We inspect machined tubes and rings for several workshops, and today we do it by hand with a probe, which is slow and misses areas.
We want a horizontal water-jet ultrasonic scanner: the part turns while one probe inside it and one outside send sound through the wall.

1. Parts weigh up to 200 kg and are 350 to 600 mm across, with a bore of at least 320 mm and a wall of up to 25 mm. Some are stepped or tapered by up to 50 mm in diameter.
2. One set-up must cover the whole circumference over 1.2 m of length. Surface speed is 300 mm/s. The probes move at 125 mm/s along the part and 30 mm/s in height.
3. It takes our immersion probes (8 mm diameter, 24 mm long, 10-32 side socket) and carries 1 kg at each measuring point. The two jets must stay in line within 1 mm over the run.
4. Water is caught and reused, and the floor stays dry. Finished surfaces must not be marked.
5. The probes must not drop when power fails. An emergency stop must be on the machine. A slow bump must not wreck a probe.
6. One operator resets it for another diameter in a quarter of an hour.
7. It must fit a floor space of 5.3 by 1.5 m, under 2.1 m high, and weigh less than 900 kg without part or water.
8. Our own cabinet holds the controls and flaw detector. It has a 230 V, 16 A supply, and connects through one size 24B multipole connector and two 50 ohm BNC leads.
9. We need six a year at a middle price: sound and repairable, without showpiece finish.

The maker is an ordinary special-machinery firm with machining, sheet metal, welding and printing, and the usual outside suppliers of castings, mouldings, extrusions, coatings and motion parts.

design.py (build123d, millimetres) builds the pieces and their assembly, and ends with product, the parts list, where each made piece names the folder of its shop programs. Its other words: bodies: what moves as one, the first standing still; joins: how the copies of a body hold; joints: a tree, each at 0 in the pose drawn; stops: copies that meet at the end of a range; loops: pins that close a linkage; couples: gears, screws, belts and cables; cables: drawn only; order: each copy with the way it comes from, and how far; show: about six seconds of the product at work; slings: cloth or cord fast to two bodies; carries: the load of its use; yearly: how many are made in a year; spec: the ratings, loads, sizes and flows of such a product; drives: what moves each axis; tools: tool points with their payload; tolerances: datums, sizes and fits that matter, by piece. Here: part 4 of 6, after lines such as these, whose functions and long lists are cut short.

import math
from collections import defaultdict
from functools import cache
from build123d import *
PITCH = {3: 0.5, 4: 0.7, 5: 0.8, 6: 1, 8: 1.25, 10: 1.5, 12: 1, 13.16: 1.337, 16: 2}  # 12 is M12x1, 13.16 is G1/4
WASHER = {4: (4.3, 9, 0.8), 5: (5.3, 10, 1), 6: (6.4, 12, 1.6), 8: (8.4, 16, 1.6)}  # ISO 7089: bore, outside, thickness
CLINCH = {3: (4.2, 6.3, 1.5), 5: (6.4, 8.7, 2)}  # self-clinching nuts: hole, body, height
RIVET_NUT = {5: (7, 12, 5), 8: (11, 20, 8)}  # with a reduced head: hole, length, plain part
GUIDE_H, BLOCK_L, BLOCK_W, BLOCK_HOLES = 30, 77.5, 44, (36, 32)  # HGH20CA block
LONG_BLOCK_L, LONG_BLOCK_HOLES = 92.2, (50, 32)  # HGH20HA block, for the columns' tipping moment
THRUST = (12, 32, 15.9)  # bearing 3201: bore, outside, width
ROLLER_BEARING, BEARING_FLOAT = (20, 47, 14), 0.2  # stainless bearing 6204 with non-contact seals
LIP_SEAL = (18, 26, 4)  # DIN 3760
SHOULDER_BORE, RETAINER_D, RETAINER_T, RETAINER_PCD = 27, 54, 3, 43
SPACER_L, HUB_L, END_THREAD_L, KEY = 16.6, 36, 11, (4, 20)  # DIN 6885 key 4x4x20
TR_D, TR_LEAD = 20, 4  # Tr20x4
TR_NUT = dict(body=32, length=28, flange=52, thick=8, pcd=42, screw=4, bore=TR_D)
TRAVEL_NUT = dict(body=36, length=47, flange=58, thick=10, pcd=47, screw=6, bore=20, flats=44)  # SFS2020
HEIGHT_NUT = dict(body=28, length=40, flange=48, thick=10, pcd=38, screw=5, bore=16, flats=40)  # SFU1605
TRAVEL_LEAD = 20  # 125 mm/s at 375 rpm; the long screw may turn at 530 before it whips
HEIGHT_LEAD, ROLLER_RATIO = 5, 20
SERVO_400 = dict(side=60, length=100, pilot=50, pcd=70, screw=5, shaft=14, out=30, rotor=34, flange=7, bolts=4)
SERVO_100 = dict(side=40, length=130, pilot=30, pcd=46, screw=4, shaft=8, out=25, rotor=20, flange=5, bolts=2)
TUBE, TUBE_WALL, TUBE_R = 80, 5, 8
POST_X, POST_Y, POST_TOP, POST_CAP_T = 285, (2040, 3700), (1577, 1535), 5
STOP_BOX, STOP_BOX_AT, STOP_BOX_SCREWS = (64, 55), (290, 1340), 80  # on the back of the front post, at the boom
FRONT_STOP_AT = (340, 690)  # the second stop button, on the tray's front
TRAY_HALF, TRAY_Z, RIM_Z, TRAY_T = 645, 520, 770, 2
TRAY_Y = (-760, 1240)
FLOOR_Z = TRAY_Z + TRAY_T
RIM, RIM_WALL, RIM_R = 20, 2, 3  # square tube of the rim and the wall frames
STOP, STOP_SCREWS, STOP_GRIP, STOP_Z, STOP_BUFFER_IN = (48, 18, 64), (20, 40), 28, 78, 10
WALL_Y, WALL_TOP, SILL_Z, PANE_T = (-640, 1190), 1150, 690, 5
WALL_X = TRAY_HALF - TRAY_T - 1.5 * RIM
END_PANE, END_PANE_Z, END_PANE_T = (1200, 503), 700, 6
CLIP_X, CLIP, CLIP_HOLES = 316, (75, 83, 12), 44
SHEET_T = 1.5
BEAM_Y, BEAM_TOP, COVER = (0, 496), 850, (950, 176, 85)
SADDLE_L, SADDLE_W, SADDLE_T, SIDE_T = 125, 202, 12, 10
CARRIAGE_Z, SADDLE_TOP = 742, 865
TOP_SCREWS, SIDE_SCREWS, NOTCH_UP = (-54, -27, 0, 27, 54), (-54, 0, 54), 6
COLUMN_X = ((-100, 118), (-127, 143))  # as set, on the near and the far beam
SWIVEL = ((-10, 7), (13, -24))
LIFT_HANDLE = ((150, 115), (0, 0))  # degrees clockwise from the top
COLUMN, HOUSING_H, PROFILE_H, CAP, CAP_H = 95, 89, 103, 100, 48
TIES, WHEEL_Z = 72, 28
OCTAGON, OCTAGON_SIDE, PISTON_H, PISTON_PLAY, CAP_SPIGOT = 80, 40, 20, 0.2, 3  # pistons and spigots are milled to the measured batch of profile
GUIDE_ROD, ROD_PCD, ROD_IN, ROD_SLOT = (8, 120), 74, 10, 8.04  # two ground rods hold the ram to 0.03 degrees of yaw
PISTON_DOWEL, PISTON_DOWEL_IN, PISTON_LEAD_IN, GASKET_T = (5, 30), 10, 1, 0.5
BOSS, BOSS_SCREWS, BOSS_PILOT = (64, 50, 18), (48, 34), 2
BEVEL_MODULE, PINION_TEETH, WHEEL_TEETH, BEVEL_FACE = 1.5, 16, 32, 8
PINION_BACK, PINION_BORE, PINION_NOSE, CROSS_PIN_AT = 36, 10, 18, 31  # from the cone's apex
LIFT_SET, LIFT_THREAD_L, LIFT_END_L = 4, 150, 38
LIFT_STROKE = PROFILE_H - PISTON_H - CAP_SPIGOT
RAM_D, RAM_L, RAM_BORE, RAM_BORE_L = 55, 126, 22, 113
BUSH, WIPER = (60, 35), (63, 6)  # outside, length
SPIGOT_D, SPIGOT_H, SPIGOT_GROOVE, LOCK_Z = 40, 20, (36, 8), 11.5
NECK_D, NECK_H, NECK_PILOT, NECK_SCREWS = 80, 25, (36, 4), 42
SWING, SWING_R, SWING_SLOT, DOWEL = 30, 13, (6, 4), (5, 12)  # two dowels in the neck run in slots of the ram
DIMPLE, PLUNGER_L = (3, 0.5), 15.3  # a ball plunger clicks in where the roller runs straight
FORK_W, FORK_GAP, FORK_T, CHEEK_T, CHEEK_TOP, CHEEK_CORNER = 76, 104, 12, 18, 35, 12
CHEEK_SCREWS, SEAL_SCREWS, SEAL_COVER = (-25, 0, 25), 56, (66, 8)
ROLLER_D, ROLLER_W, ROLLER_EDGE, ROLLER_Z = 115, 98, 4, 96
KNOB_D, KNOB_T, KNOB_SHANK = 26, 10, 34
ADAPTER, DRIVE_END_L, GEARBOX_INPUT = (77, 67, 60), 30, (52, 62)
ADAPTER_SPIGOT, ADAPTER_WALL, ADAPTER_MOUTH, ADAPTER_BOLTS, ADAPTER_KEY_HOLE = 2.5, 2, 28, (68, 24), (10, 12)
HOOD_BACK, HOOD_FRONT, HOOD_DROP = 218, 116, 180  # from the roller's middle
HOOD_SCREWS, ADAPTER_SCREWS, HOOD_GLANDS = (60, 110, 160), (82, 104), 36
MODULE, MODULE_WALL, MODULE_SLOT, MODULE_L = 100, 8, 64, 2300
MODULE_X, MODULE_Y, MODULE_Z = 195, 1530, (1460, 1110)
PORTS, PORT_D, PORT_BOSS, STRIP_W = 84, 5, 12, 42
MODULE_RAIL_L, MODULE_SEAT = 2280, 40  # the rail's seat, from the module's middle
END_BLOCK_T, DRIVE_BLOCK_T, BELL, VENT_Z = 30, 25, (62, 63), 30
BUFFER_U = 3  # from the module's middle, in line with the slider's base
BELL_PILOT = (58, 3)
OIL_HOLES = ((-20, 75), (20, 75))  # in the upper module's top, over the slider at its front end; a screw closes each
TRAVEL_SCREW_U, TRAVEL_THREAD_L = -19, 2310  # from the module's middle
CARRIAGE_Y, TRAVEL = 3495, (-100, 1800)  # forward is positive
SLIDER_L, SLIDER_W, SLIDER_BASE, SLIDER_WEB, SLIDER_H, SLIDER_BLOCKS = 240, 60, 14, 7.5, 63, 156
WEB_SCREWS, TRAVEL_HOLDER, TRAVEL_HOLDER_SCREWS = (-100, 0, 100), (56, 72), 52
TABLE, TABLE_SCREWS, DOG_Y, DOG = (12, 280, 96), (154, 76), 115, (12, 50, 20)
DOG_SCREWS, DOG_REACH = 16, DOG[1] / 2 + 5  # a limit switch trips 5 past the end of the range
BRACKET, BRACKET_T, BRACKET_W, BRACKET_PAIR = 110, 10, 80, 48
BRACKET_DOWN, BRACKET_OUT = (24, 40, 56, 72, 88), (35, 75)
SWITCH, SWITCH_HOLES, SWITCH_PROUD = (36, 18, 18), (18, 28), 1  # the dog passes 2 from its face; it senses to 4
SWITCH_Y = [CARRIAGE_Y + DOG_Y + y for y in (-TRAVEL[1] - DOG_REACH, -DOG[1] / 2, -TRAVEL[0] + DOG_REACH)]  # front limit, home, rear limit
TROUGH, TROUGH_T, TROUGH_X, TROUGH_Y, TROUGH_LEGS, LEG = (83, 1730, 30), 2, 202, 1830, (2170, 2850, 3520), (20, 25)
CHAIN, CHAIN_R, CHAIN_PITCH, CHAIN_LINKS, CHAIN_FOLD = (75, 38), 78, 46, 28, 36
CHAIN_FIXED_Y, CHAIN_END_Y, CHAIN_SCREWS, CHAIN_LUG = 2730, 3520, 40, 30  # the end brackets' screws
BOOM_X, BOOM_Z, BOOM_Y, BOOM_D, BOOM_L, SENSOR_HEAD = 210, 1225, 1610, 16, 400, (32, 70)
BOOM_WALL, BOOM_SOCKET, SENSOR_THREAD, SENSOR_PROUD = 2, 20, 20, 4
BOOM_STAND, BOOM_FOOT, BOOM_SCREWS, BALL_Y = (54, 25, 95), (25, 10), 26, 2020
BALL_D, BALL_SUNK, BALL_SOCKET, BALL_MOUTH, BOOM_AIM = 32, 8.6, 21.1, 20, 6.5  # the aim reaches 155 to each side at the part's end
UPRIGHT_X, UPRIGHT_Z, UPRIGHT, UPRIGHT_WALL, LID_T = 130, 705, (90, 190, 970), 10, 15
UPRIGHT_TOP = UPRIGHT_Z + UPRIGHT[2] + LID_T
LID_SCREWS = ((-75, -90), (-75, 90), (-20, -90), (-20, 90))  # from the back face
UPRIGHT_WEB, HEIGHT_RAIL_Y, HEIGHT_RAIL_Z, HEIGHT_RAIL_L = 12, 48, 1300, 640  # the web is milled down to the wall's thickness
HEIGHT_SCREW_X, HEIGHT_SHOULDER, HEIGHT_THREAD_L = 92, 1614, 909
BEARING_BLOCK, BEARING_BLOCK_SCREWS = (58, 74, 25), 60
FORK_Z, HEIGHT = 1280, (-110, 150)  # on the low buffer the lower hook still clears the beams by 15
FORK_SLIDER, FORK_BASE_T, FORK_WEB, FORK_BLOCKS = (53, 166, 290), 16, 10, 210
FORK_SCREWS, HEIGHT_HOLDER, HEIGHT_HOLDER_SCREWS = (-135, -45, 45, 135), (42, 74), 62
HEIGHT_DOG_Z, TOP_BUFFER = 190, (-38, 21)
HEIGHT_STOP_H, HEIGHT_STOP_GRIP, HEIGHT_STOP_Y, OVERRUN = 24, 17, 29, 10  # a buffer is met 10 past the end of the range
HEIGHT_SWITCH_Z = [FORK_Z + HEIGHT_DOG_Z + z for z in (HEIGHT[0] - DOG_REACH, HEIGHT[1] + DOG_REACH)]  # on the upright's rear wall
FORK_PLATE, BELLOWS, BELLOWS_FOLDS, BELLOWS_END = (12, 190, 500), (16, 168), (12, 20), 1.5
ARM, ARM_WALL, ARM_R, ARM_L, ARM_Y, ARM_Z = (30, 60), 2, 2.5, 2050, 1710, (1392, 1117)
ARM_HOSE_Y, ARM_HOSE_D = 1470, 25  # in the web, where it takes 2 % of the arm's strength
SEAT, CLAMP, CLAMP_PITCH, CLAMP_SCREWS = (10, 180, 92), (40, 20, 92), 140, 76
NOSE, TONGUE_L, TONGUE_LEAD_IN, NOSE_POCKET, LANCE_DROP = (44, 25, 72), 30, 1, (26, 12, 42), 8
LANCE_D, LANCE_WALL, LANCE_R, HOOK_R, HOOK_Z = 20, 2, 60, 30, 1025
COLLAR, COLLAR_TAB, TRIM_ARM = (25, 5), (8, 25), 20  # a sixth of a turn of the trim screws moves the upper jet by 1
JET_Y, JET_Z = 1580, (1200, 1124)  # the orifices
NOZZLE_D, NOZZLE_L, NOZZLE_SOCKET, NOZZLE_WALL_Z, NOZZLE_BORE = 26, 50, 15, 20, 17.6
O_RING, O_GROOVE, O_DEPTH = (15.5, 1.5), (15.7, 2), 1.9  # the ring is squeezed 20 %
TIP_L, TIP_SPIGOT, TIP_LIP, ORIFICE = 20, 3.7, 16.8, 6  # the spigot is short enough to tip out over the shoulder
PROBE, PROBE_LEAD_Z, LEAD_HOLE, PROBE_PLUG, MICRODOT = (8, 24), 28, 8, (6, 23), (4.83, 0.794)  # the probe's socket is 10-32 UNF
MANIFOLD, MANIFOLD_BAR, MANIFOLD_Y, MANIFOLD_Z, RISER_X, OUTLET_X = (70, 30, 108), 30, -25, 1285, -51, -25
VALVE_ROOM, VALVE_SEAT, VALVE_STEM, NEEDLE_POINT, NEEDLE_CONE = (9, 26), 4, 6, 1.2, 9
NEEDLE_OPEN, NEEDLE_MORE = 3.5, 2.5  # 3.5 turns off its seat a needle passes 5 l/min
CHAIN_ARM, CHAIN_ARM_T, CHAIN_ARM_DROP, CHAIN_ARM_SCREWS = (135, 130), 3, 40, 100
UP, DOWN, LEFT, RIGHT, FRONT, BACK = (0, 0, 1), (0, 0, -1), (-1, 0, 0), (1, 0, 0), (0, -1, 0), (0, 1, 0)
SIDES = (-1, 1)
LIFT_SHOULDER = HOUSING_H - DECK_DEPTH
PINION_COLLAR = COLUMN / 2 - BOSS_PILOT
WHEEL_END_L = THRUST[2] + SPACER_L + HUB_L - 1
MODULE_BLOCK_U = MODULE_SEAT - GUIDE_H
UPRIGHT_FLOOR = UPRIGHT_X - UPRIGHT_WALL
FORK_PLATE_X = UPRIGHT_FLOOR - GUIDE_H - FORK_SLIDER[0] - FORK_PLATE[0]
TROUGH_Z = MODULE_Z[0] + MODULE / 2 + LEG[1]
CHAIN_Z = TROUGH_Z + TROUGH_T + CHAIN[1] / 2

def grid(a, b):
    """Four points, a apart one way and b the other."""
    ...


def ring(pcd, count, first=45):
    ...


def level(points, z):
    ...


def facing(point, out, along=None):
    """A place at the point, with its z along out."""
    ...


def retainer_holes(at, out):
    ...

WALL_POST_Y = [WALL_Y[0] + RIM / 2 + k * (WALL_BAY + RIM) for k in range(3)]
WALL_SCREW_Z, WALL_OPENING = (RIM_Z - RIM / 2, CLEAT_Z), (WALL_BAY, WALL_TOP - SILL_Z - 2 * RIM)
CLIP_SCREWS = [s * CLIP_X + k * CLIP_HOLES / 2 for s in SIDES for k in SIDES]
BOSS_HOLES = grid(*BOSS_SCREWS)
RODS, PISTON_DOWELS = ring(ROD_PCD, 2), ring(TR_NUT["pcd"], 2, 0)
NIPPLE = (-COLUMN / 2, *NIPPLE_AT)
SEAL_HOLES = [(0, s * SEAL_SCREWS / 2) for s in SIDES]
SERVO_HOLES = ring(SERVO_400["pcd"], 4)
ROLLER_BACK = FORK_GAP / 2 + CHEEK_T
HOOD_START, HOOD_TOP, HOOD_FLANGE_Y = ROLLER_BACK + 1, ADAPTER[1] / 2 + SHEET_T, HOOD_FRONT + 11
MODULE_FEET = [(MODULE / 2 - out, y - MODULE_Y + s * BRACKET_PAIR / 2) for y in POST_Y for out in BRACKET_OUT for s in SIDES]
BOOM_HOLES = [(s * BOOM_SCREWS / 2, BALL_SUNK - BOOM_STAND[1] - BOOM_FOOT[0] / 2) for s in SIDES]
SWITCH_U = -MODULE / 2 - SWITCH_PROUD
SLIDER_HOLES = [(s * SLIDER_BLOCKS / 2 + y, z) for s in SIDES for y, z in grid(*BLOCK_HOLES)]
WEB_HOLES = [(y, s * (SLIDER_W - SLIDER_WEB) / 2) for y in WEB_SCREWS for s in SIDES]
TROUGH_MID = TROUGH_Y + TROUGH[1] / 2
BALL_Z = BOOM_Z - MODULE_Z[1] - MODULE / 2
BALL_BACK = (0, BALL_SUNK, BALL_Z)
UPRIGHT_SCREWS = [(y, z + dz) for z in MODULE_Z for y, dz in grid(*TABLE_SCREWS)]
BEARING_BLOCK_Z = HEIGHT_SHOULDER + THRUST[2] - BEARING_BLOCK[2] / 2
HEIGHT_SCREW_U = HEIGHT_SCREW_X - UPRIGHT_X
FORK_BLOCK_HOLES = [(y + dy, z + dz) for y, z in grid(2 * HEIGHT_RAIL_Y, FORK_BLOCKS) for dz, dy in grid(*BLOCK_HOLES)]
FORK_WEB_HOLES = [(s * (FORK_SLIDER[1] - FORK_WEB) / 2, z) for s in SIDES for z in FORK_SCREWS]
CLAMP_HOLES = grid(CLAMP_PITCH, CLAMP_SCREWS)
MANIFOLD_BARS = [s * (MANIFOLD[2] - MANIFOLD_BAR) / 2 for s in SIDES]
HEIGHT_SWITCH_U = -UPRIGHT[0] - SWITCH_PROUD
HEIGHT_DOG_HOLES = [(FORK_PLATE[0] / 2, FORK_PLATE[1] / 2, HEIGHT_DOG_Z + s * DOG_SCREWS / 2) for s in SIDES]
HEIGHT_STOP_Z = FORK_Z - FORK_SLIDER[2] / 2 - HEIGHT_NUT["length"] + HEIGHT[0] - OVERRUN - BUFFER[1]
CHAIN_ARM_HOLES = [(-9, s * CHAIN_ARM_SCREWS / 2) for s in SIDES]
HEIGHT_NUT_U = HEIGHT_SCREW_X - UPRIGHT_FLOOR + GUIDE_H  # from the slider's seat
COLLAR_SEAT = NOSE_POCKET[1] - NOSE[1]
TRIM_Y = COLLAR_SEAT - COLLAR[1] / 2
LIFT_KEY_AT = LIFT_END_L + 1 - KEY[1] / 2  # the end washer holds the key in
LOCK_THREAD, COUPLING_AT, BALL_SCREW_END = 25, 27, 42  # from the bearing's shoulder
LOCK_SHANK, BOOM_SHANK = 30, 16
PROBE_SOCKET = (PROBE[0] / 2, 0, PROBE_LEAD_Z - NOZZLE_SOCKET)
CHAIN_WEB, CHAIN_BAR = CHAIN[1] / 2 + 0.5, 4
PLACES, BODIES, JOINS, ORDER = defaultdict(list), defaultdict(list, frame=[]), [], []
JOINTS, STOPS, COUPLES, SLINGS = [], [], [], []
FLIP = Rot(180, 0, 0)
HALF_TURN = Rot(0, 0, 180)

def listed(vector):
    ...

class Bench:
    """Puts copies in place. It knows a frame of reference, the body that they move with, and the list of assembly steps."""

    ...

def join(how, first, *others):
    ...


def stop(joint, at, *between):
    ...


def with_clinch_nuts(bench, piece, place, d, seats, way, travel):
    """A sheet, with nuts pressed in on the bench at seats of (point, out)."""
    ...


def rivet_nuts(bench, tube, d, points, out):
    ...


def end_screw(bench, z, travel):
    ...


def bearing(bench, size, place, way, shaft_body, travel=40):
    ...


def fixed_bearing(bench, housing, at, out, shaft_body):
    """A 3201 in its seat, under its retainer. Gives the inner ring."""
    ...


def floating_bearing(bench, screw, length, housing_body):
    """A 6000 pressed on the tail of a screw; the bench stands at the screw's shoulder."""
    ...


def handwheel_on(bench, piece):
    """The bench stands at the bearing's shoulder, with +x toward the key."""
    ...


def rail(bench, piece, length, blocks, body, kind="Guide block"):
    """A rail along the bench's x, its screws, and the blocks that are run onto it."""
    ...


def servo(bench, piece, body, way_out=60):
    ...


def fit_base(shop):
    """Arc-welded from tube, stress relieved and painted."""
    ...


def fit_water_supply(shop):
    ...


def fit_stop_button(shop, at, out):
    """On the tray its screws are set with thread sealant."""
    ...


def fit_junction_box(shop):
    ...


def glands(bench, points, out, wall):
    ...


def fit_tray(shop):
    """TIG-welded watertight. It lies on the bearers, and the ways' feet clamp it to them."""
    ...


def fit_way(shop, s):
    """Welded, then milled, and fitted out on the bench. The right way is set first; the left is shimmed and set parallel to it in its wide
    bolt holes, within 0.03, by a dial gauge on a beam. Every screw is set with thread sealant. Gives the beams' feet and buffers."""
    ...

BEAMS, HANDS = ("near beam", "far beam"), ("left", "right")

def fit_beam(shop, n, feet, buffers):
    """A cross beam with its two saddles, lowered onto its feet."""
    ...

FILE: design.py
def fit_column(shop, n, k):
    """A screw jack on its saddle. The far ones are turned round, so that their handwheels face away."""
    tag = f"{BEAMS[n].split()[0]} {HANDS[k]}"
    saddle, ram_body, screw_body, wheel_body = (f"{tag} {part}" for part in ("saddle", "ram", "lift screw", "lift wheel"))
    site = shop.at(Pos(COLUMN_X[n][k], BEAM_Y[n], SADDLE_TOP) * Rot(0, 0, 180 * n), saddle)
    c, piston_z = site.aside(), HOUSING_H + LIFT_SET
    housing = c.put("Gear housing")
    c.put("Grease nipple", facing(NIPPLE, LEFT), LEFT, 15)
    fixed_bearing(c, housing, (0, 0, LIFT_SHOULDER), UP, screw_body)
    join("press", housing, *c.several("Guide rod", [Pos(x, y, HOUSING_H - ROD_IN) for x, y in RODS], travel=20))

    handle = LIFT_HANDLE[n][k]
    pinion_turn = round((90 - handle) / (360 / PINION_TEETH)) * 360 / PINION_TEETH  # a tooth stands at the top, in the mesh
    ram = c.at(Pos(0, 0, piston_z + PISTON_H + TR_NUT["thick"]), ram_body).aside()
    spindle = Bench(c.frame * Pos(0, 0, LIFT_SHOULDER) * FLIP, screw_body, c.steps)
    join("press", ram.put("Ram", Rot(0, 0, 180 * n)),
         *ram.several("Piston dowel", [Pos(x, y, PISTON_DOWEL_IN - PISTON_DOWEL[1]) for x, y in PISTON_DOWELS], DOWN, 20))
    screw, nut = ram.step([spindle.copy("Lift screw"), ram.copy("Lift nut", FLIP)], DOWN, 130)
    piston = ram.put("Guide piston", Pos(0, 0, -PISTON_H - TR_NUT["thick"]), DOWN, 100)
    ram.screws_on_washers("M4x30", level(ring(TR_NUT["pcd"], 4), 0), DOWN, TR_NUT["thick"] + 14)
    c.take(f"{tag} ram", ram, UP, 180)
    wheel = c.put("Bevel wheel", Pos(0, 0, WHEEL_Z), DOWN, 70, screw_body)
    spindle.put("Key", Pos(0, 0, LIFT_KEY_AT), travel=70)
    end_screw(spindle, LIFT_END_L + 1, 50)

    c.put("Column gasket", Pos(0, 0, HOUSING_H))
    c.put("Column profile", Pos(0, 0, HOUSING_H + GASKET_T))
    c.put("Column gasket", Pos(0, 0, HOUSING_H + PROFILE_H - GASKET_T))
    top = c.at(Pos(0, 0, HOUSING_H + PROFILE_H)).aside()
    cap = top.put("Column cap")
    join("press", cap, top.put("Ram bush", Pos(0, 0, -CAP_SPIGOT), DOWN, 45), top.put("Ram wiper", Pos(0, 0, CAP_H - WIPER[1]), travel=20))
    c.take(f"{tag} cap", top, UP, 100)
    for x, y in grid(TIES, TIES):
        tie = c.at(Pos(x, y, HOUSING_H + PROFILE_H + CAP_H))
        join("press", *tie.screws("M8x160", [(0, 0, -CAP_H)], UP, 40), tie.put("Tie cap", travel=10))
    c.put("Saddle top", way=DOWN, travel=30)
    c.screws("M6x16", level(grid(TIES, TIES), 0), DOWN, 5)
    site.take(f"{tag} column", c, UP, 100)
    site.screws("M5x16", [(x, s * (SADDLE_W - SIDE_T) / 2, -SADDLE_T) for s in SIDES for x in TOP_SCREWS], UP, 7)

    front = site.at(facing((0, 0, WHEEL_Z), FRONT, RIGHT))
    gear = front.aside()
    shaft = gear.at(Rot(0, 0, pinion_turn), wheel_body)
    spindle_in = shaft.put("Pinion shaft")
    pinion = shaft.put("Bevel pinion", way=DOWN, travel=30)
    join("press", shaft.put("Cross pin", facing((-10, 0, CROSS_PIN_AT), RIGHT), RIGHT, 30), spindle_in, pinion)
    outer, inner = bearing(gear, 3201, Pos(0, 0, PINION_COLLAR), UP, wheel_body, 80)
    join("press", spindle_in, inner)
    join("press", gear.put("Bearing boss", Pos(0, 0, COLUMN / 2), travel=80), outer, gear.put("Lip seal", Pos(0, 0, COLUMN / 2 + BOSS[2] - LIP_SEAL[2]), travel=60))
    site.take(f"{tag} pinion", gear, FRONT, 50)
    front.screws("M5x20", level(BOSS_HOLES, COLUMN / 2), UP, 11)
    outside = Bench(shaft.frame * Pos(0, 0, PINION_COLLAR), wheel_body, site.steps)
    handwheel = handwheel_on(outside, "Lift handwheel")
    join("glue", handwheel, outside.put("Handwheel ring", Pos(0, 0, THRUST[2] + SPACER_L + 33), travel=80))

    site.joint(f"{tag} lift wheel", "hinge", saddle, wheel_body, (0, 0, WHEEL_Z), FRONT)
    site.joint(f"{tag} lift screw", "hinge", saddle, screw_body, (0, 0, WHEEL_Z), UP)
    site.joint(f"{tag} lift", "slide", saddle, ram_body, (0, 0, piston_z), UP, range=[-LIFT_SET, LIFT_STROKE - LIFT_SET])
    stop(f"{tag} lift", -LIFT_SET, piston, housing)
    stop(f"{tag} lift", LIFT_STROKE - LIFT_SET, piston, cap)
    COUPLES.append({"follows": f"{tag} lift screw", "drive": f"{tag} lift wheel", "ratio": -PINION_TEETH / WHEEL_TEETH, "between": [wheel, pinion]})
    COUPLES.append({"follows": f"{tag} lift", "drive": f"{tag} lift screw", "ratio": -TR_LEAD / 360, "between": [nut, screw], "unit": True})


HEAD_Z = SADDLE_TOP + HOUSING_H + LIFT_SET + PISTON_H + TR_NUT["thick"] + RAM_L
HEADS = {}


def fit_roller_drive(head, roller_body):
    """Servo, gearbox, coupling and adapter go on as one, and come off by four screws from behind."""
    d = head.at(Pos(0, 0, ROLLER_Z))
    (back, drop), face = GEARBOX_INPUT, ROLLER_BACK + ADAPTER[2]
    g = d.at(Pos(0, face, 0)).aside()
    inlet = g.at(facing((0, back, -drop), DOWN, FRONT))
    case, output, hub = g.step([g.copy("Gearbox case"), g.copy("Gearbox output", facing((0, 0, 0), BACK), roller_body),
                                g.copy("Gearbox input", Pos(0, back, -drop), "roller rotor")], UP, 0)
    stator, rotor = servo(inlet, "Roller servo", "roller rotor")
    inlet.screws("M5x16", level(SERVO_HOLES, 0), UP, SERVO_400["flange"])
    coupling = g.put("Roller coupling", facing((0, -57, 0), BACK, RIGHT), FRONT, 40, roller_body)
    g.put("Drive adapter", Pos(0, -ADAPTER[2], 0), FRONT, 70)
    g.screws("M5x60", [(x, 0, z) for x, z in SERVO_HOLES], FRONT, 52)
    d.take("gearmotor", g, BACK, 60)
    d.screws("M4x70", [(x, face, z) for x, z in grid(*ADAPTER_BOLTS)], BACK)
    join("clamp", hub, rotor)
    join("clamp", coupling, output, "Drive axle-1")
    d.joint("roller rotor", "hinge", head.body, "roller rotor", (0, face + back, -drop), UP)
    COUPLES.append({"follows": "roller rotor", "drive": "part rotation", "ratio": ROLLER_RATIO, "between": [hub, output], "unit": True})


def fit_drive_box(head):
    d = head.at(Pos(0, 0, ROLLER_Z))
    floor = d.aside()
    sheet = floor.put("Drive floor")
    for s in SIDES:
        seats = [facing((s * (ADAPTER[0] / 2 - SHEET_T), HOOD_FLANGE_Y, -z), (-s, 0, 0)) for z in HOOD_SCREWS]
        join("press", sheet, *floor.several("Clinch nut M3", seats, (-s, 0, 0), 10))
    glands(floor, [(s * HOOD_GLANDS / 2, HOOD_FRONT + 20, -HOOD_DROP) for s in SIDES], DOWN, SHEET_T)
    d.take("drive floor", floor, DOWN, 60)
    d.screws("M4x8", [(0, y, -ADAPTER[1] / 2) for y in ADAPTER_SCREWS], DOWN, SHEET_T, "Button screw")
    weld = d.aside()
    join("weld", weld.put("Drive hood"), *(weld.put("Hood side", Pos(s * (ADAPTER[0] + SHEET_T) / 2, 0, 0), (s, 0, 0), 20) for s in SIDES))
    d.take("drive hood", weld, UP, 230)
    for s in SIDES:
        d.screws("M4x8", [(s * ADAPTER[0] / 2, y, 0) for y in ADAPTER_SCREWS], (s, 0, 0), SHEET_T, "Button screw")
        d.screws("M3x6", [(s * ADAPTER[0] / 2, HOOD_FLANGE_Y, -z) for z in HOOD_SCREWS], (s, 0, 0), SHEET_T, "Button screw")


def fit_head(shop, n, k):
    """The bearings are pressed on the axle by their inner rings; the cheeks then slide over the outer rings."""
    tag = f"{BEAMS[n].split()[0]} {HANDS[k]}"
    driven, roller_body, swivel = tag == "far left", f"{tag} roller", SWIVEL[n][k]
    site = HEADS[tag] = shop.at(Pos(COLUMN_X[n][k], BEAM_Y[n], HEAD_Z) * Rot(0, 0, swivel), f"{tag} head")
    h = site.aside()
    neck = h.put("Swivel neck")
    dowels = h.several("Dowel", [Pos(s * SWING_R, 0, SPIGOT_H + 1 - SWING_SLOT[1]) for s in SIDES], travel=20)
    join("press", neck, *dowels)
    h.put("Fork base", Pos(0, 0, NECK_H), travel=20)
    h.screws("M6x16", level(grid(NECK_SCREWS, NECK_SCREWS), NECK_H), UP, 5.5)
    r = h.aside()
    axis = r.at(facing((0, 0, ROLLER_Z), BACK), roller_body)
    shaft = axis.put("Drive axle" if driven else "Roller axle")
    core = axis.put("Roller core", way=DOWN, travel=130)
    join("press", core, shaft)
    join("glue", core, axis.put("Roller tyre", way=DOWN, travel=130))
    for s in SIDES:
        face = r.at(facing((0, s * FORK_GAP / 2, ROLLER_Z), (0, -s, 0), (s, 0, 0)))
        outer, inner = bearing(face, 6204, Pos(0, 0, -ROLLER_BEARING[2]), DOWN, roller_body, 60)
        join("press", shaft, inner)
        cheek = face.aside()
        cheek.put("Drive cheek" if driven and s > 0 else "Cheek")
        cheek.put("Seal cover", travel=20)
        cheek.screws("M3x10", level(SEAL_HOLES, 0), UP, 4.5)
        r.take(f"{tag} cheek {s + 2}", cheek, (0, s, 0), 70)
    h.take(f"{tag} roller", r, UP, 40)
    for s in SIDES:
        h.screws("M6x25", [(x, s * FORK_GAP / 2, NECK_H + NOTCH_UP) for x in CHEEK_SCREWS], (0, s, 0), 11.5)
    if driven:
        fit_roller_drive(h, roller_body)
        fit_drive_box(h)
    site.take(f"{tag} head", h, UP, 60)
    site.put("Ball plunger", facing((0, SPIGOT_GROOVE[0] / 2 + PLUNGER_L, LOCK_Z), BACK), BACK, 30)
    locks = []
    for out in (FRONT, RIGHT) if tag == "far right" else (FRONT, LEFT, RIGHT) if driven else (FRONT, LEFT):
        piece, length = ("Thumb knob", KNOB_SHANK) if n else ("Set screw M6x20", 20)
        locks.append(site.put(piece, facing(Vector(out) * (SPIGOT_GROOVE[0] / 2 + length) + Vector(0, 0, LOCK_Z), out), out, 30))
    ram, ends = f"Ram-{2 * n + k + 1}", [s * SWING - swivel for s in SIDES]
    site.joint(f"{tag} swivel", "hinge", f"{tag} ram", f"{tag} head", (0, 0, 0), UP, range=ends, holds_by=[locks[0], ram])
    for at in ends:
        stop(f"{tag} swivel", at, dowels[0], ram)
    site.joint("part rotation" if driven else f"{tag} idler", "hinge", f"{tag} head", roller_body, (0, 0, ROLLER_Z), BACK)


def fit_module(shop, upper):
    """The upper module holds the ball screw; the lower one only guides. The two are set parallel on their brackets, with shims where needed."""
    name, z = ("upper module", MODULE_Z[0]) if upper else ("lower module", MODULE_Z[1])
    for k, y in enumerate(POST_Y):
        site = shop.at(Pos(POST_X - TUBE / 2, y, z - MODULE / 2))
        weld, points = site.aside(), [(0, s * BRACKET_PAIR / 2, -down) for down in BRACKET_DOWN for s in SIDES]
        join("weld", weld.put("Module bracket", Rot(0, 180, 0)), weld.put("Bracket web", facing((-BRACKET_T, 0, -BRACKET_T), FRONT, LEFT), LEFT, 110))
        site.take(f"{name} bracket {k + 1}", weld, LEFT, 40)
        site.screws_on_washers("M5x20", points, LEFT, BRACKET_T)
    site = shop.at(Pos(MODULE_X, MODULE_Y, z))
    m, at = site.aside(), CARRIAGE_Y - MODULE_Y
    m.put(name.capitalize())
    track = m.at(facing((MODULE_SEAT, MODULE_L / 2, 0), LEFT, FRONT))
    rail(track, "Module rail", MODULE_RAIL_L, [MODULE_L / 2 - at + s * SLIDER_BLOCKS / 2 for s in SIDES], ["carriage"] * 2)
    slider = m.at(Pos(MODULE_BLOCK_U, at, 0), "carriage")
    slider.put("Travel slider", way=LEFT, travel=80)
    slider.screws("M5x12", [(0, y, z) for y, z in SLIDER_HOLES], LEFT, 7)
    ports = [(x, 0, z) for x, z in grid(PORTS, PORTS)]
    for end, piece in ((m, "End block"), (m.at(Pos(0, MODULE_L, 0) * FLIP), "Drive block" if upper else "End block")):
        if piece == "Drive block":
            holder = slider.at(Pos(0, SLIDER_L / 2, 0))
            holder.put("Travel nut holder", way=BACK, travel=260)
            holder.screws("M5x50", [(-SLIDER_BASE / 2, 0, s * TRAVEL_HOLDER_SCREWS / 2) for s in SIDES], BACK, 40)
            spindle = m.at(facing((TRAVEL_SCREW_U, MODULE_L + DRIVE_BLOCK_T - THRUST[2], 0), BACK, RIGHT), "travel screw")
            flange = holder.at(facing((TRAVEL_SCREW_U - MODULE_BLOCK_U, TRAVEL_NUT["length"], 0), BACK, RIGHT))
            unit = spindle.aside()
            screw, nut = unit.step([unit.copy("Travel screw"), flange.copy("Travel nut")], UP, 0)
            floating_bearing(unit, screw, TRAVEL_THREAD_L, "frame")
            m.take("travel screw", unit, BACK, MODULE_L + 60)
            flange.screws("M6x20", level(ring(TRAVEL_NUT["pcd"], 4), 0), UP, TRAVEL_NUT["thick"])
        e = end.aside()
        plate = e.put(piece)
        if upper:
            e.put("Buffer", facing((BUFFER_U, 0, 0), BACK), BACK, 20)
        if piece == "Drive block":
            fixed_bearing(e, plate, (TRAVEL_SCREW_U, -DRIVE_BLOCK_T, 0), FRONT, "travel screw")
        end.take(plate.lower(), e, FRONT, 80)
        end.screws("M6x30", ports, FRONT, 16)
    if upper:
        spindle.put("Lock nut", Pos(0, 0, THRUST[2]), travel=40)
        coupling = spindle.put("Travel coupling", Pos(0, 0, COUPLING_AT), travel=30)
        bell = spindle.at(Pos(0, 0, THRUST[2] - BELL_PILOT[1]), "frame")
        bell.put("Motor bell", travel=70)
        stator, rotor = servo(bell.at(Pos(0, 0, BELL[1])), "Travel servo", "travel screw")
        bell.screws("M5x80", level(SERVO_HOLES, BELL[1]), UP, SERVO_400["flange"])
        join("clamp", coupling, screw, rotor)
        spindle.joint("travel screw", "hinge", "frame", "travel screw", (0, 0, 0), DOWN)
        COUPLES.append({"follows": "travel screw", "drive": "probe travel", "ratio": -360 / TRAVEL_LEAD, "between": [screw, nut], "unit": True})
        m.several("Limit switch", [Pos(SWITCH_U, y - MODULE_Y, MODULE / 2) for y in SWITCH_Y], travel=30)
        m.screws("M3x20", [(SWITCH_U + u, y - MODULE_Y, MODULE / 2) for y in SWITCH_Y for u in SWITCH_HOLES], UP, SWITCH[2] - 4)
        m.screws("M5x8", level(OIL_HOLES, MODULE / 2), UP, 0, "Button screw")
    m.put("Cover strip", facing((-MODULE / 2, MODULE_L / 2, 0), LEFT, BACK), LEFT, 20)
    m.screws("M4x8", [(-MODULE / 2, MODULE_L / 2 + y, z) for y, z in grid(MODULE_L + 20, 28)], LEFT, SHEET_T, "Button screw")
    table = slider.at(Pos(-SLIDER_H, 0, 0))
    table.put("Slide table", Pos(-TABLE[0], 0, 0), LEFT, 30)
    table.screws("M4x16", [(0, y, z) for y, z in WEB_HOLES], LEFT, 7)
    if upper:
        table.put("Switch dog", Pos(-TABLE[0] / 2, DOG_Y, TABLE[2] / 2), travel=30)
        table.screws("M4x20", [(-TABLE[0] / 2, DOG_Y + s * DOG_SCREWS / 2, TABLE[2] / 2) for s in SIDES], UP, 13)
    site.take(name, m, LEFT, 150)
    site.screws_on_washers("M6x20", level(MODULE_FEET, -MODULE / 2), DOWN, BRACKET_T)


def fit_boom(shop):
    """The boom is aimed at a patch of reflecting tape on the part's rear end face, which gives one pulse a turn. Nothing stands out from the part."""
    site = shop.at(Pos(BOOM_X, BALL_Y, BOOM_Z - BALL_Z))
    stand = site.aside()
    stand.put("Boom stand")
    ball = stand.put("Clamp ball", facing((0, 0, BALL_Z), BACK, UP), BACK, 40, "boom")
    back = stand.at(facing(BALL_BACK, BACK))
    back.put("Bearing retainer", travel=20)
    back.screws("M4x10", retainer_holes((0, 0, 0), UP), UP, RETAINER_T)
    site.take("boom stand", stand, UP, 30)
    site.screws("M6x20", level(BOOM_HOLES, 0), UP, BOOM_FOOT[1])
    boom = shop.at(facing((BOOM_X, BOOM_Y, BOOM_Z), BACK), "boom")
    b, start = boom.aside(), SENSOR_HEAD[1] - BOOM_SOCKET
    head, rod = b.put("Sensor head"), b.put("Boom rod", Pos(0, 0, start), travel=40)
    join("glue", head, rod)
    b.put("Index sensor", Pos(0, 0, -SENSOR_PROUD), DOWN, 60)
    b.put("Sensor nut", Pos(0, 0, -3), DOWN, 20)
    shop.take("boom", b, FRONT, 80)
    join("glue", ball, rod)
    join("press", rod, boom.put("Boom grommet", Pos(0, 0, start + BOOM_L), travel=20))
    knob = site.put("Boom knob", facing((-BALL_D / 2 - BOOM_SHANK, 0, BALL_Z), LEFT), LEFT, 30)
    site.joint("boom aim", "ball", "frame", "boom", (0, 0, BALL_Z), FRONT, range=[-BOOM_AIM, BOOM_AIM], holds_by=[knob, ball])


def fit_upright(shop):
    u = shop.at(Pos(0, CARRIAGE_Y, 0), "carriage")
    u.put("Upright", Pos(UPRIGHT_X, 0, UPRIGHT_Z), LEFT, 40)
    u.screws("M6x25", [(UPRIGHT_X, y, z) for y, z in UPRIGHT_SCREWS], LEFT, UPRIGHT_WEB)
    for s in SIDES:
        track = u.at(facing((UPRIGHT_FLOOR, s * HEIGHT_RAIL_Y, HEIGHT_RAIL_Z), LEFT, DOWN))
        rail(track, "Height rail", HEIGHT_RAIL_L, [HEIGHT_RAIL_Z - FORK_Z + k * FORK_BLOCKS / 2 for k in SIDES], ["fork"] * 2)
    low = u.at(facing((UPRIGHT_FLOOR, HEIGHT_STOP_Y, HEIGHT_STOP_Z), LEFT, UP))
    low.put("Height stop", travel=100)
    low.screws("M5x25", [(-back, 0, 0) for back in STOP_SCREWS], UP, HEIGHT_STOP_GRIP)
    low.put("Buffer", facing((0, 0, HEIGHT_STOP_H - STOP_BUFFER_IN), RIGHT), RIGHT, 12)
    wall = u.at(Pos(UPRIGHT_X + HEIGHT_SWITCH_U, UPRIGHT[1] / 2, 0))
    wall.several("Limit switch", [facing((0, 0, z), BACK, RIGHT) for z in HEIGHT_SWITCH_Z], BACK, 30)
    wall.screws("M3x20", [(at, 0, z) for z in HEIGHT_SWITCH_Z for at in SWITCH_HOLES], BACK, SWITCH[2] - 4)

    g = u.aside()
    spindle = g.at(Pos(HEIGHT_SCREW_X, 0, HEIGHT_SHOULDER), "height screw")
    seat = Pos(UPRIGHT_FLOOR - GUIDE_H, 0, FORK_Z)
    holder = g.at(seat * Pos(0, 0, -FORK_SLIDER[2] / 2), "fork")
    flange = holder.at(facing((HEIGHT_NUT_U, 0, -HEIGHT_NUT["length"]), DOWN, RIGHT))
    screw, nut = g.step([spindle.copy("Height screw"), flange.copy("Height nut")], UP, 0)
    holder.put("Height nut holder", travel=620)
    flange.screws("M5x20", level(ring(HEIGHT_NUT["pcd"], 4), 0), UP, HEIGHT_NUT["thick"])
    floating_bearing(spindle, screw, HEIGHT_THREAD_L, "carriage")
    top = g.at(Pos(UPRIGHT_FLOOR, 0, BEARING_BLOCK_Z)).aside()
    fixed_bearing(top, top.put("Bearing block"), (HEIGHT_SCREW_X - UPRIGHT_FLOOR, 0, BEARING_BLOCK[2] / 2), UP, "height screw")
    top.put("Buffer", facing((*TOP_BUFFER, -BEARING_BLOCK[2] / 2), DOWN), DOWN, 12)
    g.take("height bearing", top, UP, 70)
    spindle.put("Lock nut", Pos(0, 0, THRUST[2]), travel=40)
    coupling = spindle.put("Height coupling", Pos(0, 0, COUPLING_AT), travel=30)
    u.take("height screw", g, LEFT, 100)
    u.screws("M6x60", [(UPRIGHT_FLOOR, s * BEARING_BLOCK_SCREWS / 2, BEARING_BLOCK_Z) for s in SIDES], LEFT, 51)
    slider = u.at(seat, "fork")
    slider.put("Fork slider", way=LEFT, travel=70)
    slider.screws("M5x16", [(0, y, z) for y, z in FORK_BLOCK_HOLES], LEFT, 11)
    slider.screws("M5x40", [(-FORK_BASE_T / 2, s * HEIGHT_HOLDER_SCREWS / 2, -FORK_SLIDER[2] / 2) for s in SIDES], DOWN, 30)
    foot, lid = u.at(Pos(UPRIGHT_X, 0, UPRIGHT_Z) * FLIP), u.at(Pos(UPRIGHT_X, 0, UPRIGHT_TOP - LID_T))
    foot.put("Bottom plate", travel=30)
    lid.put("Top plate", travel=30)
    for end in (foot, lid):
        end.screws("M5x20", level(LID_SCREWS, 0), UP, 9)
    motor = lid.at(Pos(HEIGHT_SCREW_U, 0, LID_T))
    stator, rotor = servo(motor, "Height servo", "height screw")
    motor.screws("M4x12", level(ring(SERVO_100["pcd"], 2), 0), UP, SERVO_100["flange"])
    join("clamp", coupling, screw, rotor)
    for piece, z, plate in (("Upper bellows", FORK_Z + FORK_SLIDER[2] / 2, "Top plate-1"), ("Lower bellows", UPRIGHT_Z, "Bottom plate-1")):
        cover = u.put(piece, Pos(UPRIGHT_X - UPRIGHT[0] + 1, 0, z), LEFT, 30)
        join("glue", cover, plate, "Fork slider-1")  # by its self-adhesive hook-and-loop ends
        SLINGS.append([cover, "carriage", "fork"])
    u.joint("probe travel", "slide", "frame", "carriage", (MODULE_X + TRAVEL_SCREW_U, 0, MODULE_Z[0]), FRONT, range=list(TRAVEL))
    u.joint("probe height", "slide", "carriage", "fork", (HEIGHT_SCREW_X, 0, FORK_Z), UP, range=list(HEIGHT))
    u.joint("height screw", "hinge", "carriage", "height screw", (HEIGHT_SCREW_X, 0, HEIGHT_SHOULDER), UP)
    COUPLES.append({"follows": "height screw", "drive": "probe height", "ratio": -360 / HEIGHT_LEAD, "between": [screw, nut], "unit": True})


def fit_jet(arm, name, orifice_z, out):
    """To change a probe, unscrew its plug, which also holds it in, and pull off the tip. A lance comes back to its setting if only one trim screw is eased."""
    j, end = arm.aside(), (0, TONGUE_L, -LANCE_DROP)
    tube = j.put(f"{name.capitalize()} lance", Pos(end))
    join("weld", tube, j.put("Lance collar", facing((0, COLLAR_SEAT, -LANCE_DROP), FRONT, RIGHT), BACK, 60))
    join("glue", tube, j.put("Lance union", facing(end, BACK), BACK, 20))
    nozzle = j.at(facing((0, JET_Y - ARM_Y, orifice_z - out[2] * (NOZZLE_L + TIP_L)), out, BACK))
    body = nozzle.put("Nozzle body", travel=30)
    join("glue", body, tube)
    join("press", body, nozzle.put("Lead grommet", facing((NOZZLE_D / 2, 0, PROBE_LEAD_Z), RIGHT), RIGHT, 8))
    nozzle.put("Probe", Pos(0, 0, NOZZLE_SOCKET), travel=50)
    nozzle.put("Probe plug", Pos(0, 0, NOZZLE_SOCKET) * facing(PROBE_SOCKET, RIGHT), RIGHT, 16)
    t = nozzle.at(Pos(0, 0, NOZZLE_L)).aside()
    tip, seal = t.put("Nozzle tip"), t.put("O-ring", Pos(0, 0, -O_DEPTH), DOWN, 10)
    join("press", seal, tip, body)
    nozzle.take(f"{name} tip", t, UP, 20)
    arm.take(f"{name} jet", j, FRONT, 100)
    for s in SIDES:
        arm.put("Set screw M4x16", facing((s * (COLLAR_TAB[0] / 2 + 16), TRIM_Y, TRIM_ARM - LANCE_DROP), (s, 0, 0)), (s, 0, 0), 25)
    arm.put("Set screw M6x16", facing((0, COLLAR_SEAT / 2, -LANCE_DROP - LANCE_D / 2 - 16), DOWN), DOWN, 25)


JETS, VALVE_TURNS = ("upper", "lower"), [360 * lift / PITCH[VALVE_STEM] for lift in (-NEEDLE_OPEN, NEEDLE_MORE)]


def fit_fork(shop):
    f = shop.at(Pos(FORK_PLATE_X, CARRIAGE_Y, 0), "fork")
    p = f.aside()
    p.put("Fork plate", Pos(0, 0, FORK_Z))
    p.put("Switch dog", facing((FORK_PLATE[0] / 2, FORK_PLATE[1] / 2, FORK_Z + HEIGHT_DOG_Z), BACK, RIGHT), BACK, 30)
    p.at(Pos(0, 0, FORK_Z)).screws("M4x20", HEIGHT_DOG_HOLES, BACK, 13)
    m = p.at(Pos(0, MANIFOLD_Y, MANIFOLD_Z))
    manifold = m.put("Manifold", way=LEFT, travel=30)
    m.screws("M6x12", [(0, 0, z) for z in MANIFOLD_BARS], RIGHT, 5)
    for name, z in zip(JETS, MANIFOLD_BARS[::-1]):
        valve = m.at(facing((-MANIFOLD[0], 0, z), LEFT))
        bonnet, needle = valve.step([valve.copy("Needle valve"), valve.copy("Valve needle", body=f"{name} needle")], UP, 35)
        valve.joint(f"{name} valve", "screw", "fork", f"{name} needle", (0, 0, 0), UP, pitch=PITCH[VALVE_STEM], range=VALVE_TURNS, holds_by=[needle, bonnet])
        for at, met in zip(VALVE_TURNS, (manifold, bonnet)):
            stop(f"{name} valve", at, needle, met)
    m.several("Jet union", [facing((OUTLET_X, -MANIFOLD[1] / 2, z), FRONT) for z in MANIFOLD_BARS], FRONT, 20)
    m.put("Feed union", facing((RISER_X, 0, -MANIFOLD[2] / 2), DOWN), DOWN, 20)
    f.take("fork plate", p, LEFT, 40)
    f.screws("M5x16", [(FORK_PLATE[0], y, FORK_Z + z) for y, z in FORK_WEB_HOLES], LEFT, 6.5)
    for name, z, jet, aim in zip(JETS, ARM_Z, JET_Z, (DOWN, UP)):
        a = shop.at(Pos(0, ARM_Y, z), "fork").aside()
        join("press", a.put("Probe arm"), a.put("Hose grommet", facing((ARM[0] / 2, ARM_HOSE_Y, 0), RIGHT), RIGHT, 20))
        a.put("Arm nose", way=FRONT, travel=50)
        for out in (UP, DOWN):
            a.screws("M4x8", [(0, TONGUE_L / 2, out[2] * ARM[1] / 2)], out, 0, "Button screw")
        fit_jet(a, name, jet - z, aim)
        join("press", f.put("Arm seat", Pos(-SEAT[0], 0, z), LEFT, 100), f.put("Dowel", facing((DOWEL[1] - SEAT[0] - 3, 0, z), LEFT), LEFT, 30))
        shop.take(f"{name} arm", a, LEFT, 100)
        f.several("Arm clamp", [Pos(-SEAT[0], s * CLAMP_PITCH / 2, z) for s in SIDES], LEFT, 60)
        f.screws("M6x50", [(-SEAT[0], y, z + dz) for y, dz in CLAMP_HOLES], LEFT, ARM[0])


def chain_pins(travel):
    """The pins as (y, z), from the fixed bracket round the bend to the moving one."""
    fixed, moving = CHAIN_FIXED_Y - CHAIN_LUG, CHAIN_END_Y - CHAIN_LUG - travel

    def pins(bend):
        def on_path(s):
            turn = min(max(s / CHAIN_R, 0), math.pi)
            return (bend - CHAIN_R * math.sin(turn) + abs(s - CHAIN_R * turn), CHAIN_Z + CHAIN_R * (1 - math.cos(turn)))
        along = [bend - fixed]
        for _ in range(CHAIN_LINKS):
            s = along[-1] + CHAIN_PITCH
            for _ in range(6):
                s += CHAIN_PITCH - math.dist(on_path(along[-1]), on_path(s))
            along.append(s)
        return [on_path(s) for s in along]

    bend = (fixed + moving + math.pi * CHAIN_R - CHAIN_LINKS * CHAIN_PITCH) / 2
    for _ in range(6):
        bend += (moving - pins(bend)[-1][0]) / 2
    return pins(bend)


def chain_folds(travel):
    """The angle at each link's pin."""
    pins = chain_pins(travel)
    slopes = [0, *(math.degrees(math.atan2(abs(z - z0), y0 - y)) for (y0, z0), (y, z) in zip(pins, pins[1:]))]
    return [b - a for a, b in zip(slopes, slopes[1:])]


LINKS, LOOPS = [f"link {k + 1}" for k in range(CHAIN_LINKS)], []

def fit_chain(shop):
    points = [(TROUGH_X, y, TROUGH_Z - LEG[1]) for y in TROUGH_LEGS]
    shop.several("Trough leg", [Pos(p) for p in points], travel=40)
    fixed = [(TROUGH_X + s * CHAIN_SCREWS / 2, CHAIN_FIXED_Y, TROUGH_Z) for s in SIDES]
    moving = [(TROUGH_X - UPRIGHT_X + s * CHAIN_SCREWS / 2, CHAIN_END_Y - CARRIAGE_Y, 0) for s in SIDES]
    with_clinch_nuts(shop, "Chain trough", Pos(TROUGH_X, TROUGH_MID, TROUGH_Z), 5, [(p, DOWN) for p in fixed], UP, 100)
    shop.screws("M6x35", points, UP, LEG[1] + TROUGH_T, "Button screw")
    arm = shop.at(Pos(UPRIGHT_X, CARRIAGE_Y, UPRIGHT_TOP), "carriage")
    with_clinch_nuts(arm, "Chain arm", Location(), 5, [(p, DOWN) for p in moving], RIGHT, 40)
    arm.screws("M5x12", level(CHAIN_ARM_HOLES, CHAIN_ARM_T), UP)
    pins, folds = [(TROUGH_X, y, z) for y, z in chain_pins(0)], chain_folds(0)
    links = [shop.copy("Chain link", Pos(pins[k]) * Rot(180 - sum(folds[:k + 1]), 0, 0), link) for k, link in enumerate(LINKS)]
    shop.put("Fixed chain bracket", Pos(pins[0]), travel=60)
    shop.put("Moving chain bracket", Pos(pins[-1]), travel=60, body="carriage")
    shop.steps.extend({"put": [link], "in_place": "opened"} for link in links)  # the chain is bought joined and is laid in as one
    for before, link, pin, fold in zip(["frame", *LINKS], LINKS, pins, folds):
        shop.joint(link, "hinge", before, link, pin, LEFT, range=listed((-fold, CHAIN_FOLD - fold)), limp=True)
    LOOPS.append({"between": [LINKS[-1], "carriage"], "at": listed(pins[-1]), "axis": LEFT})
    shop.screws("M5x10", fixed, UP, TROUGH_T + CHAIN_BAR, "Button screw")
    arm.screws("M5x10", moving, UP, CHAIN_ARM_T + CHAIN_BAR, "Button screw")


def fit_splash_walls(shop):
    for n, (s, hand) in enumerate(zip(SIDES, HANDS)):
        site, points = shop.at(Pos(s * WALL_X, 0, 0)), [(s * RIM / 2, y, z) for z in WALL_SCREW_Z for y in WALL_POST_Y]
        for tube, point in zip([f"Side rim-{n + 1}"] * 3 + [f"Post cleat-{3 * n + k + 1}" for k in range(3)], points):
            rivet_nuts(site, tube, 5, [point], (-s, 0, 0))
        w = site.aside()
        top = w.put("Wall rail", Pos(0, sum(WALL_Y) / 2, WALL_TOP - RIM / 2))
        kinds = (("Corner post", Location()), ("Wall post", Location()), ("Corner post", HALF_TURN))
        posts = [w.put(piece, Pos(0, y, FLOOR_Z) * turn, DOWN, 40) for (piece, turn), y in zip(kinds, WALL_POST_Y)]
        bays = [(a + b) / 2 for a, b in zip(WALL_POST_Y, WALL_POST_Y[1:])]
        sills = w.several("Wall sill", [Pos(0, y, SILL_Z + RIM / 2) for y in bays], RIGHT, 40)
        join("weld", top, *posts)
        for k in range(2):
            join("weld", sills[k], *posts[k:k + 2])
            middle = facing((0, bays[k], (SILL_Z + WALL_TOP) / 2), RIGHT, BACK)
            pane, bead = w.put("Side pane", middle, RIGHT, 40), w.copy("Glazing bead", middle)
            w.steps.append({"put": [bead], "in_place": "poured"})
            join("glue", bead, pane, top, sills[k], *posts[k:k + 2])
        site.take(f"{hand} wall", w, UP, 400)
        site.screws("M5x35", points, (-s, 0, 0), RIM)
    rim = TRAY_Y[1] - TRAY_T - RIM
    points = [(x, rim, RIM_Z - RIM / 2) for x in CLIP_SCREWS]
    rivet_nuts(shop, "Back rim-1", 5, points, FRONT)
    shop.put("End pane", facing((0, rim, END_PANE_Z), FRONT, RIGHT), travel=520)
    shop.several("Pane clip", [facing((s * CLIP_X, rim - END_PANE_T, END_PANE_Z), FRONT, RIGHT) for s in SIDES], travel=120)
    shop.screws("M5x25", points, FRONT, END_PANE_T + 6)


def lay_out():
    shop = Bench()
    fit_base(shop)
    fit_water_supply(shop)
    fit_junction_box(shop)
    fit_stop_button(shop, (STOP_BOX_AT[0], POST_Y[0] + TUBE / 2, STOP_BOX_AT[1]), BACK)
    fit_tray(shop)
    fit_stop_button(shop, (FRONT_STOP_AT[0], TRAY_Y[0], FRONT_STOP_AT[1]), FRONT)
    feet, buffers = fit_way(shop, 1)
    fit_way(shop, -1)
    for n in range(2):
        fit_beam(shop, n, feet, buffers)
    for fit in (fit_column, fit_head):
        for n in range(2):
            for k in range(2):
                fit(shop, n, k)
    fit_module(shop, False)
    fit_boom(shop)
    fit_module(shop, True)
    fit_upright(shop)
    fit_fork(shop)
    fit_chain(shop)
    fit_splash_walls(shop)


lay_out()

# ================================================================ pieces, their materials and finishes
def made(material, finish, *names):
    return {name: {"folder": name.lower().replace(" ", "_"), "material": material, "finish": finish} for name in names}


def bought(name, finish, grams, material="steel", **more):
    return {"bought": name, "finish": finish, "material": material, "grams": grams, **more}


def thread(male, d, pitch, start, end):
    return {"male": male, "d": d, "pitch": pitch, "from": list(start), "to": list(end)}


def sockets(points, out, d, depth):
    return [thread(False, d, PITCH[d], p, Vector(p) - Vector(out) * depth) for p in points]


BLUE, GREY, STAINLESS, BLACK = "#1c56a4 paint", "#b4b2ac anodised aluminium", "brushed stainless steel", "black plastic"
BLACK_ANODISED = "#181818 anodised aluminium"
GUIDE = "profile rail linear guide HGR20 with HGH20CA and HGH20HA blocks, chrome-plated, with long-life lubricators"
SPACING_SET = "lead screw Tr20x4 x 432 with self-lubricating bronze flange nut, ends machined"
LIFT_SET_NAME = "lead screw Tr20x4 x 150 with self-lubricating bronze flange nut, end machined, flange reamed for dowels"
TRAVEL_SET, HEIGHT_SET = "ball screw SFS2020 x 2310, C7, with preloaded nut, ends machined", "ball screw SFU1605 x 909 with nut, ends machined"
SERVO_400_NAME = "AC servo motor 400 W 200 V 1.27 Nm 3000 rpm, 60 flange, 17-bit encoder, IP65"
SERVO_100_NAME = "AC servo motor 100 W 200 V 0.32 Nm 3000 rpm, 40 flange, 17-bit encoder, 24 V brake"
GEARBOX = "right-angle planetary gearbox size 60, 20:1, 44 Nm, with clamp hub"
FOOT, ENCLOSURE = "machine levelling mount 120 mm M16", "die-cast enclosure 260 x 160 x 90 IP66"
NEEDLE_VALVE = "cartridge needle valve G1/4 for a 4 mm seat, stem M6 in a PTFE packing"
EMERGENCY_STOP = "emergency stop button 40 mm, 2 NC contacts 24 V, in a surface box IP65"
STANDARDS = {"Screw": "ISO4762", "Button screw": "ISO7380", "Set screw": "ISO4026"}

PIECES = {
    **made("mild steel S235", BLUE, "Base beam", "Rear beam", "Tray bearer", "Leg", "Bed runner", "Link runner", "Scanner runner",
           "Front post", "Rear post", "Post cap", "Long gusset", "Short gusset", "Foot plate", "Pump shelf", "Module bracket", "Bracket web"),
    **made("stainless steel 304", STAINLESS, "Tray pan", "Tray front", "Tray back", "Side rim", "Post cleat", "Front rim", "Back rim", "Way", "Way cap",
           "Way cover", "Lock bar", "Bar stand", "Centre cover", "Wall rail", "Wall sill", "Wall post", "Corner post", "Beam cover", "Drip skirt",
           "Bearing retainer", "Drive hood", "Hood side", "Drive floor", "Cover strip", "Chain trough", "Chain arm", "Boom rod",
           "Rail pad", "Way foot", "Cable gutter"),
    **made("stainless steel 304", "#cbbf92 paint", "Upper lance", "Lower lance", "Lance collar"),
    **made("stainless steel 303", "stainless steel", "Hub spacer", "Pinion shaft", "Ram", "Roller axle", "Drive axle"),
    **made("mild steel S235", "zinc steel", "Switch dog"),
    **made("mild steel S235", "nickel", "Beam base", "Beam rib"),
    **made("aluminium 6061-T6", GREY, "Pane clip", "Beam stop", "Height stop", "Beam foot", "Lock block", "End plate", "Centre block", "Carriage", "Nut bracket",
           "Saddle side", "Saddle top", "Gear housing", "Bearing boss", "Column cap", "Swivel neck", "Fork base", "Cheek", "Drive cheek", "Seal cover",
           "Roller core", "Drive adapter", "Travel nut holder", "Trough leg", "Boom stand", "Sensor head", "Top plate", "Bottom plate", "Bearing block",
           "Fork slider", "Height nut holder", "Fork plate", "Arm seat", "Arm clamp", "Arm nose", "Manifold"),
    **made("aluminium 6061-T6", BLACK_ANODISED, "End block", "Drive block", "Motor bell", "Travel slider", "Slide table"),
    **made("aluminium 6063-T6", GREY, "Column profile", "Upper module", "Lower module", "Upright", "Probe arm"),
    **made("card", "card", "Column gasket"),
    **made("acetal (POM)", "white plastic", "Guide piston", "Conduit guide"),
    **made("acrylic", "clear", "Side pane", "End pane", "Nozzle body", "Nozzle tip"),
    **made("TPU", "#c9b70c plastic", "Roller tyre"),  # cast polyurethane of 90 Shore A
    **made("FR4", "green", "Sensor board"),
    **{name: {"bought": f"{STANDARDS[name.rpartition(' ')[0]]} {name.rpartition(' ')[2]}", "finish": "stainless steel", "material": "stainless steel A2"}
       for name in PLACES if name.rpartition(" ")[0] in STANDARDS},
    "Nut M16": {"bought": "ISO4032 M16"},
    **{f"Clinch nut M{d}": {"bought": f"CLINCH M{d}", "finish": "stainless steel", "material": "hardened stainless steel A286"}  # the type for 304 sheet
       for d in CLINCH},
    **{f"Washer M{d}": {"bought": f"ISO7089 M{d}", "finish": "stainless steel", "material": "stainless steel A2"} for d in WASHER},
    **{f"Rivet nut M{d}": bought(f"blind rivet nut M{d} x {length}, reduced head, stainless", "stainless steel", grams, "stainless steel",
                                 threads=sockets([(0, 0, -plain)], UP, d, length - plain))
       for (d, (_, length, plain)), grams in zip(RIVET_NUT.items(), (2, 6))},
    "End screw": bought("socket cap screw M5x12, class 12.9, zinc flake, with locking patch", "zinc steel", 3,
                        threads=[thread(True, 5, 0.8, (0, 0, 0), (0, 0, -12))]),
    "O-ring": {"bought": "ORING 15.5x1.5", "material": "rubber NBR"},
    "Foot seal": {"bought": "ORING 16x2.5", "material": "rubber NBR"},
    "Glazing bead": bought("clear MS-polymer glazing adhesive for acrylic", "clear", 28, "rubber"),  # gunned in as a paste; it cures to 40 Shore A
    "Lead grommet": bought("sealing grommet for an 8 mm hole and a 6 mm plug", "black rubber", 0.25, "rubber EPDM"),
    "Hose grommet": bought("push-in grommet for a 25 mm hole", "black rubber", 1, "rubber EPDM"),
    "Boom grommet": bought("push-in cable grommet for a 12 mm tube", "black rubber", 1, "rubber EPDM"),
    "Toothed washer": bought("toothed lock washer DIN 6798 A 5.3", "stainless steel", 0.2, "stainless steel"),
    "Earth lug": bought("ring lug M5 for a 2.5 mm2 earth wire, tinned", "nickel", 1.5, "copper"),
    "Cross pin": {"bought": "ISO2338 3x20"},
    "Dowel": {"bought": "ISO2338 5x12"},
    "Side dowel": {"bought": "ISO2338 8x16", "finish": "stainless steel", "material": "stainless steel A2"},
    "Piston dowel": {"bought": "ISO2338 5x30", "finish": "stainless steel", "material": "stainless steel A2"},
    "Guide rod": {"bought": "ISO2338 8x120", "finish": "stainless steel", "material": "stainless steel A2"},
    "Ball plunger": bought("spring ball plunger M6 x 15, stainless, 17 N, with locking patch", "stainless steel", 2, "stainless steel",
                           threads=[thread(True, 6, 1, (0, 0, 0), (0, 0, -14))]),
    "Grease nipple": bought("flush grease nipple DIN 3405 M6", "brass", 1, "brass", threads=[thread(True, 6, 1, (0, 0, 0), (0, 0, -6))]),
    "Tie cap": bought("cover cap 17 for M8 socket screws", "#d9d4b8 plastic", 0.3, "LDPE"),
    "Sensor nut": {"bought": "ISO4035 M12x1", "finish": "stainless steel", "material": "stainless steel A2"},
    "Clamp ball": bought("drilled ball 32 for a 16 mm rod, brass", "brass", 95, "brass"),
    **{f"{name} bellows": bought(f"flat bellows cover 168 x 16, {folds} folds, with hook-and-loop ends", BLACK, 5 * folds, "fabric", flexible=True)
       for name, folds in zip(("Upper", "Lower"), BELLOWS_FOLDS)},
    "Cable gland": {"bought": "GLAND M16", "finish": BLACK},
    "Gland nut": bought("gland lock nut M16x1.5", BLACK, 2, "PA6", threads=[thread(False, 16, 1.5, (0, 0, 0), (0, 0, 5))]),
    **{f"Bearing {size} {part}": {"bought": f"BEARING {size}", "material": "stainless steel 420"} for size in (6000, 6204) for part in ("inner", "outer")},
    **{f"Bearing 3201 {part}": bought("double-row angular contact ball bearing 3201-2RS, stainless", "steel", grams, "stainless steel 420")
       for part, grams in (("inner", 15), ("outer", 40))},
    "Lock nut": bought("bearing lock nut M12x1", "blackened steel", 16, threads=[thread(False, 12, 1, (0, 0, 0), (0, 0, 8))]),
    "Key": bought("parallel key DIN 6885 A 4x4x20", "steel", 2),
    "End washer": bought("shaft end washer 5.3 x 20 x 2, stainless", "stainless steel", 5, "stainless steel"),
    "Lip seal": bought("shaft seal DIN 3760 18x26x4", "black rubber", 2, "rubber NBR"),
    "Ram bush": bought("plain bearing bush 55 x 60 x 35, bronze", "bronze", 135, "bronze"),
    "Ram wiper": bought("rod wiper 55 x 63 x 6, metal cased", "black rubber", 12, "rubber NBR"),
    "Guide block": bought(GUIDE, "steel", 300, threads=sockets(level(grid(*BLOCK_HOLES), GUIDE_H), UP, 5, 6)),
    "Long guide block": bought(GUIDE, "steel", 390, threads=sockets(level(grid(*LONG_BLOCK_HOLES), GUIDE_H), UP, 5, 6)),
    "Way rail": bought(GUIDE, "steel", 3800),
    "Beam rail": bought(GUIDE, "steel", 1920),
    "Module rail": bought(GUIDE, "steel", 5040),
    "Height rail": bought(GUIDE, "steel", 1415),
    "Spacing screw": bought(SPACING_SET, "stainless steel", 930, "stainless steel", threads=sockets([(0, 0, WHEEL_END_L)], UP, 5, END_THREAD_L)),
    "Spacing nut": bought(SPACING_SET, "bronze", 240, "bronze"),
    "Lift screw": bought(LIFT_SET_NAME, "stainless steel", 330, "stainless steel", threads=sockets([(0, 0, LIFT_END_L)], UP, 5, END_THREAD_L)),
    "Lift nut": bought(LIFT_SET_NAME, "bronze", 240, "bronze"),
    "Travel screw": bought(TRAVEL_SET, "steel", 5400, threads=[thread(True, 12, 1, (0, 0, THRUST[2]), (0, 0, LOCK_THREAD))]),
    "Travel nut": bought(TRAVEL_SET, "steel", 380),
    "Height screw": bought(HEIGHT_SET, "steel", 1350, threads=[thread(True, 12, 1, (0, 0, THRUST[2]), (0, 0, LOCK_THREAD))]),
    "Height nut": bought(HEIGHT_SET, "steel", 200),
    "Bevel pinion": bought("straight bevel gear module 1.5, 16 teeth, rebored to 10, C45 hardened", "blackened steel", 38),
    "Bevel wheel": bought("straight bevel gear module 1.5, 32 teeth, bore 12 keyed, C45 hardened", "blackened steel", 110),
    "Lift handwheel": bought("disc handwheel 100 with revolving handle, bore 12 keyed", BLACK, 210, "bakelite"),
    "Handwheel ring": bought("handwheel trim ring 60 x 38, aluminium", "#c8cacb anodised aluminium", 7, "aluminium"),
    "Spacing handwheel": bought("disc handwheel 160 with revolving handle, bore 12 keyed", BLACK, 520, "bakelite"),
    "Thumb knob": bought("knurled thumb screw M6x25 with hexagon socket, stainless", GREY, 45, "stainless steel",
                         threads=[thread(True, 6, 1, (0, 0, -9), (0, 0, -KNOB_SHANK))]),
    "Lock knob": bought("star knob 50 with M10x30 stainless screw, brass tip", BLACK, 60, "stainless steel",
                        threads=[thread(True, 10, 1.5, (0, 0, 0), (0, 0, -LOCK_SHANK))]),
    "Boom knob": bought("clamping knob 36 with M8x16 screw", "#a9a99a plastic", 45, threads=[thread(True, 8, 1.25, (0, 0, 0), (0, 0, -BOOM_SHANK))]),
    "Travel servo stator": bought(SERVO_400_NAME, "black paint", 950),
    "Travel servo rotor": bought(SERVO_400_NAME, "steel", 350),
    "Roller servo stator": bought(SERVO_400_NAME, "black paint", 950),
    "Roller servo rotor": bought(SERVO_400_NAME, "steel", 350),
    "Height servo stator": bought(SERVO_100_NAME, "black paint", 580),
    "Height servo rotor": bought(SERVO_100_NAME, "steel", 140),
    "Gearbox case": bought(GEARBOX, "aluminium", 1150, threads=sockets([(x, 0, z) for x, z in SERVO_HOLES], FRONT, 5, 10)
                           + sockets([(x, GEARBOX_INPUT[0] + y, -GEARBOX_INPUT[1]) for x, y in SERVO_HOLES], DOWN, 5, 12)),
    "Gearbox output": bought(GEARBOX, "steel", 400),
    "Gearbox input": bought(GEARBOX, "steel", 150),
    "Roller coupling": bought("backlash-free jaw coupling size 19, 40 x 50, clamp hubs bored 14, 21 Nm, 42 peak", "aluminium", 140, "aluminium"),
    "Travel coupling": bought("bellows coupling 30 x 36 with clamp hubs, bores 10 and 14", "aluminium", 50, "aluminium"),
    "Height coupling": bought("bellows coupling 25 x 34 with clamp hubs, bores 10 and 8", "aluminium", 30, "aluminium"),
    "Buffer": bought("rubber buffer 15 x 20 with M5 stud", "black rubber", 8, "rubber NR", threads=[thread(True, 5, 0.8, (0, 0, 0), (0, 0, -8))]),
    "Limit switch": bought("inductive proximity switch 18 x 18 x 36, 24 V PNP, 5 mm", "#c0281e plastic", 45, "PBT"),
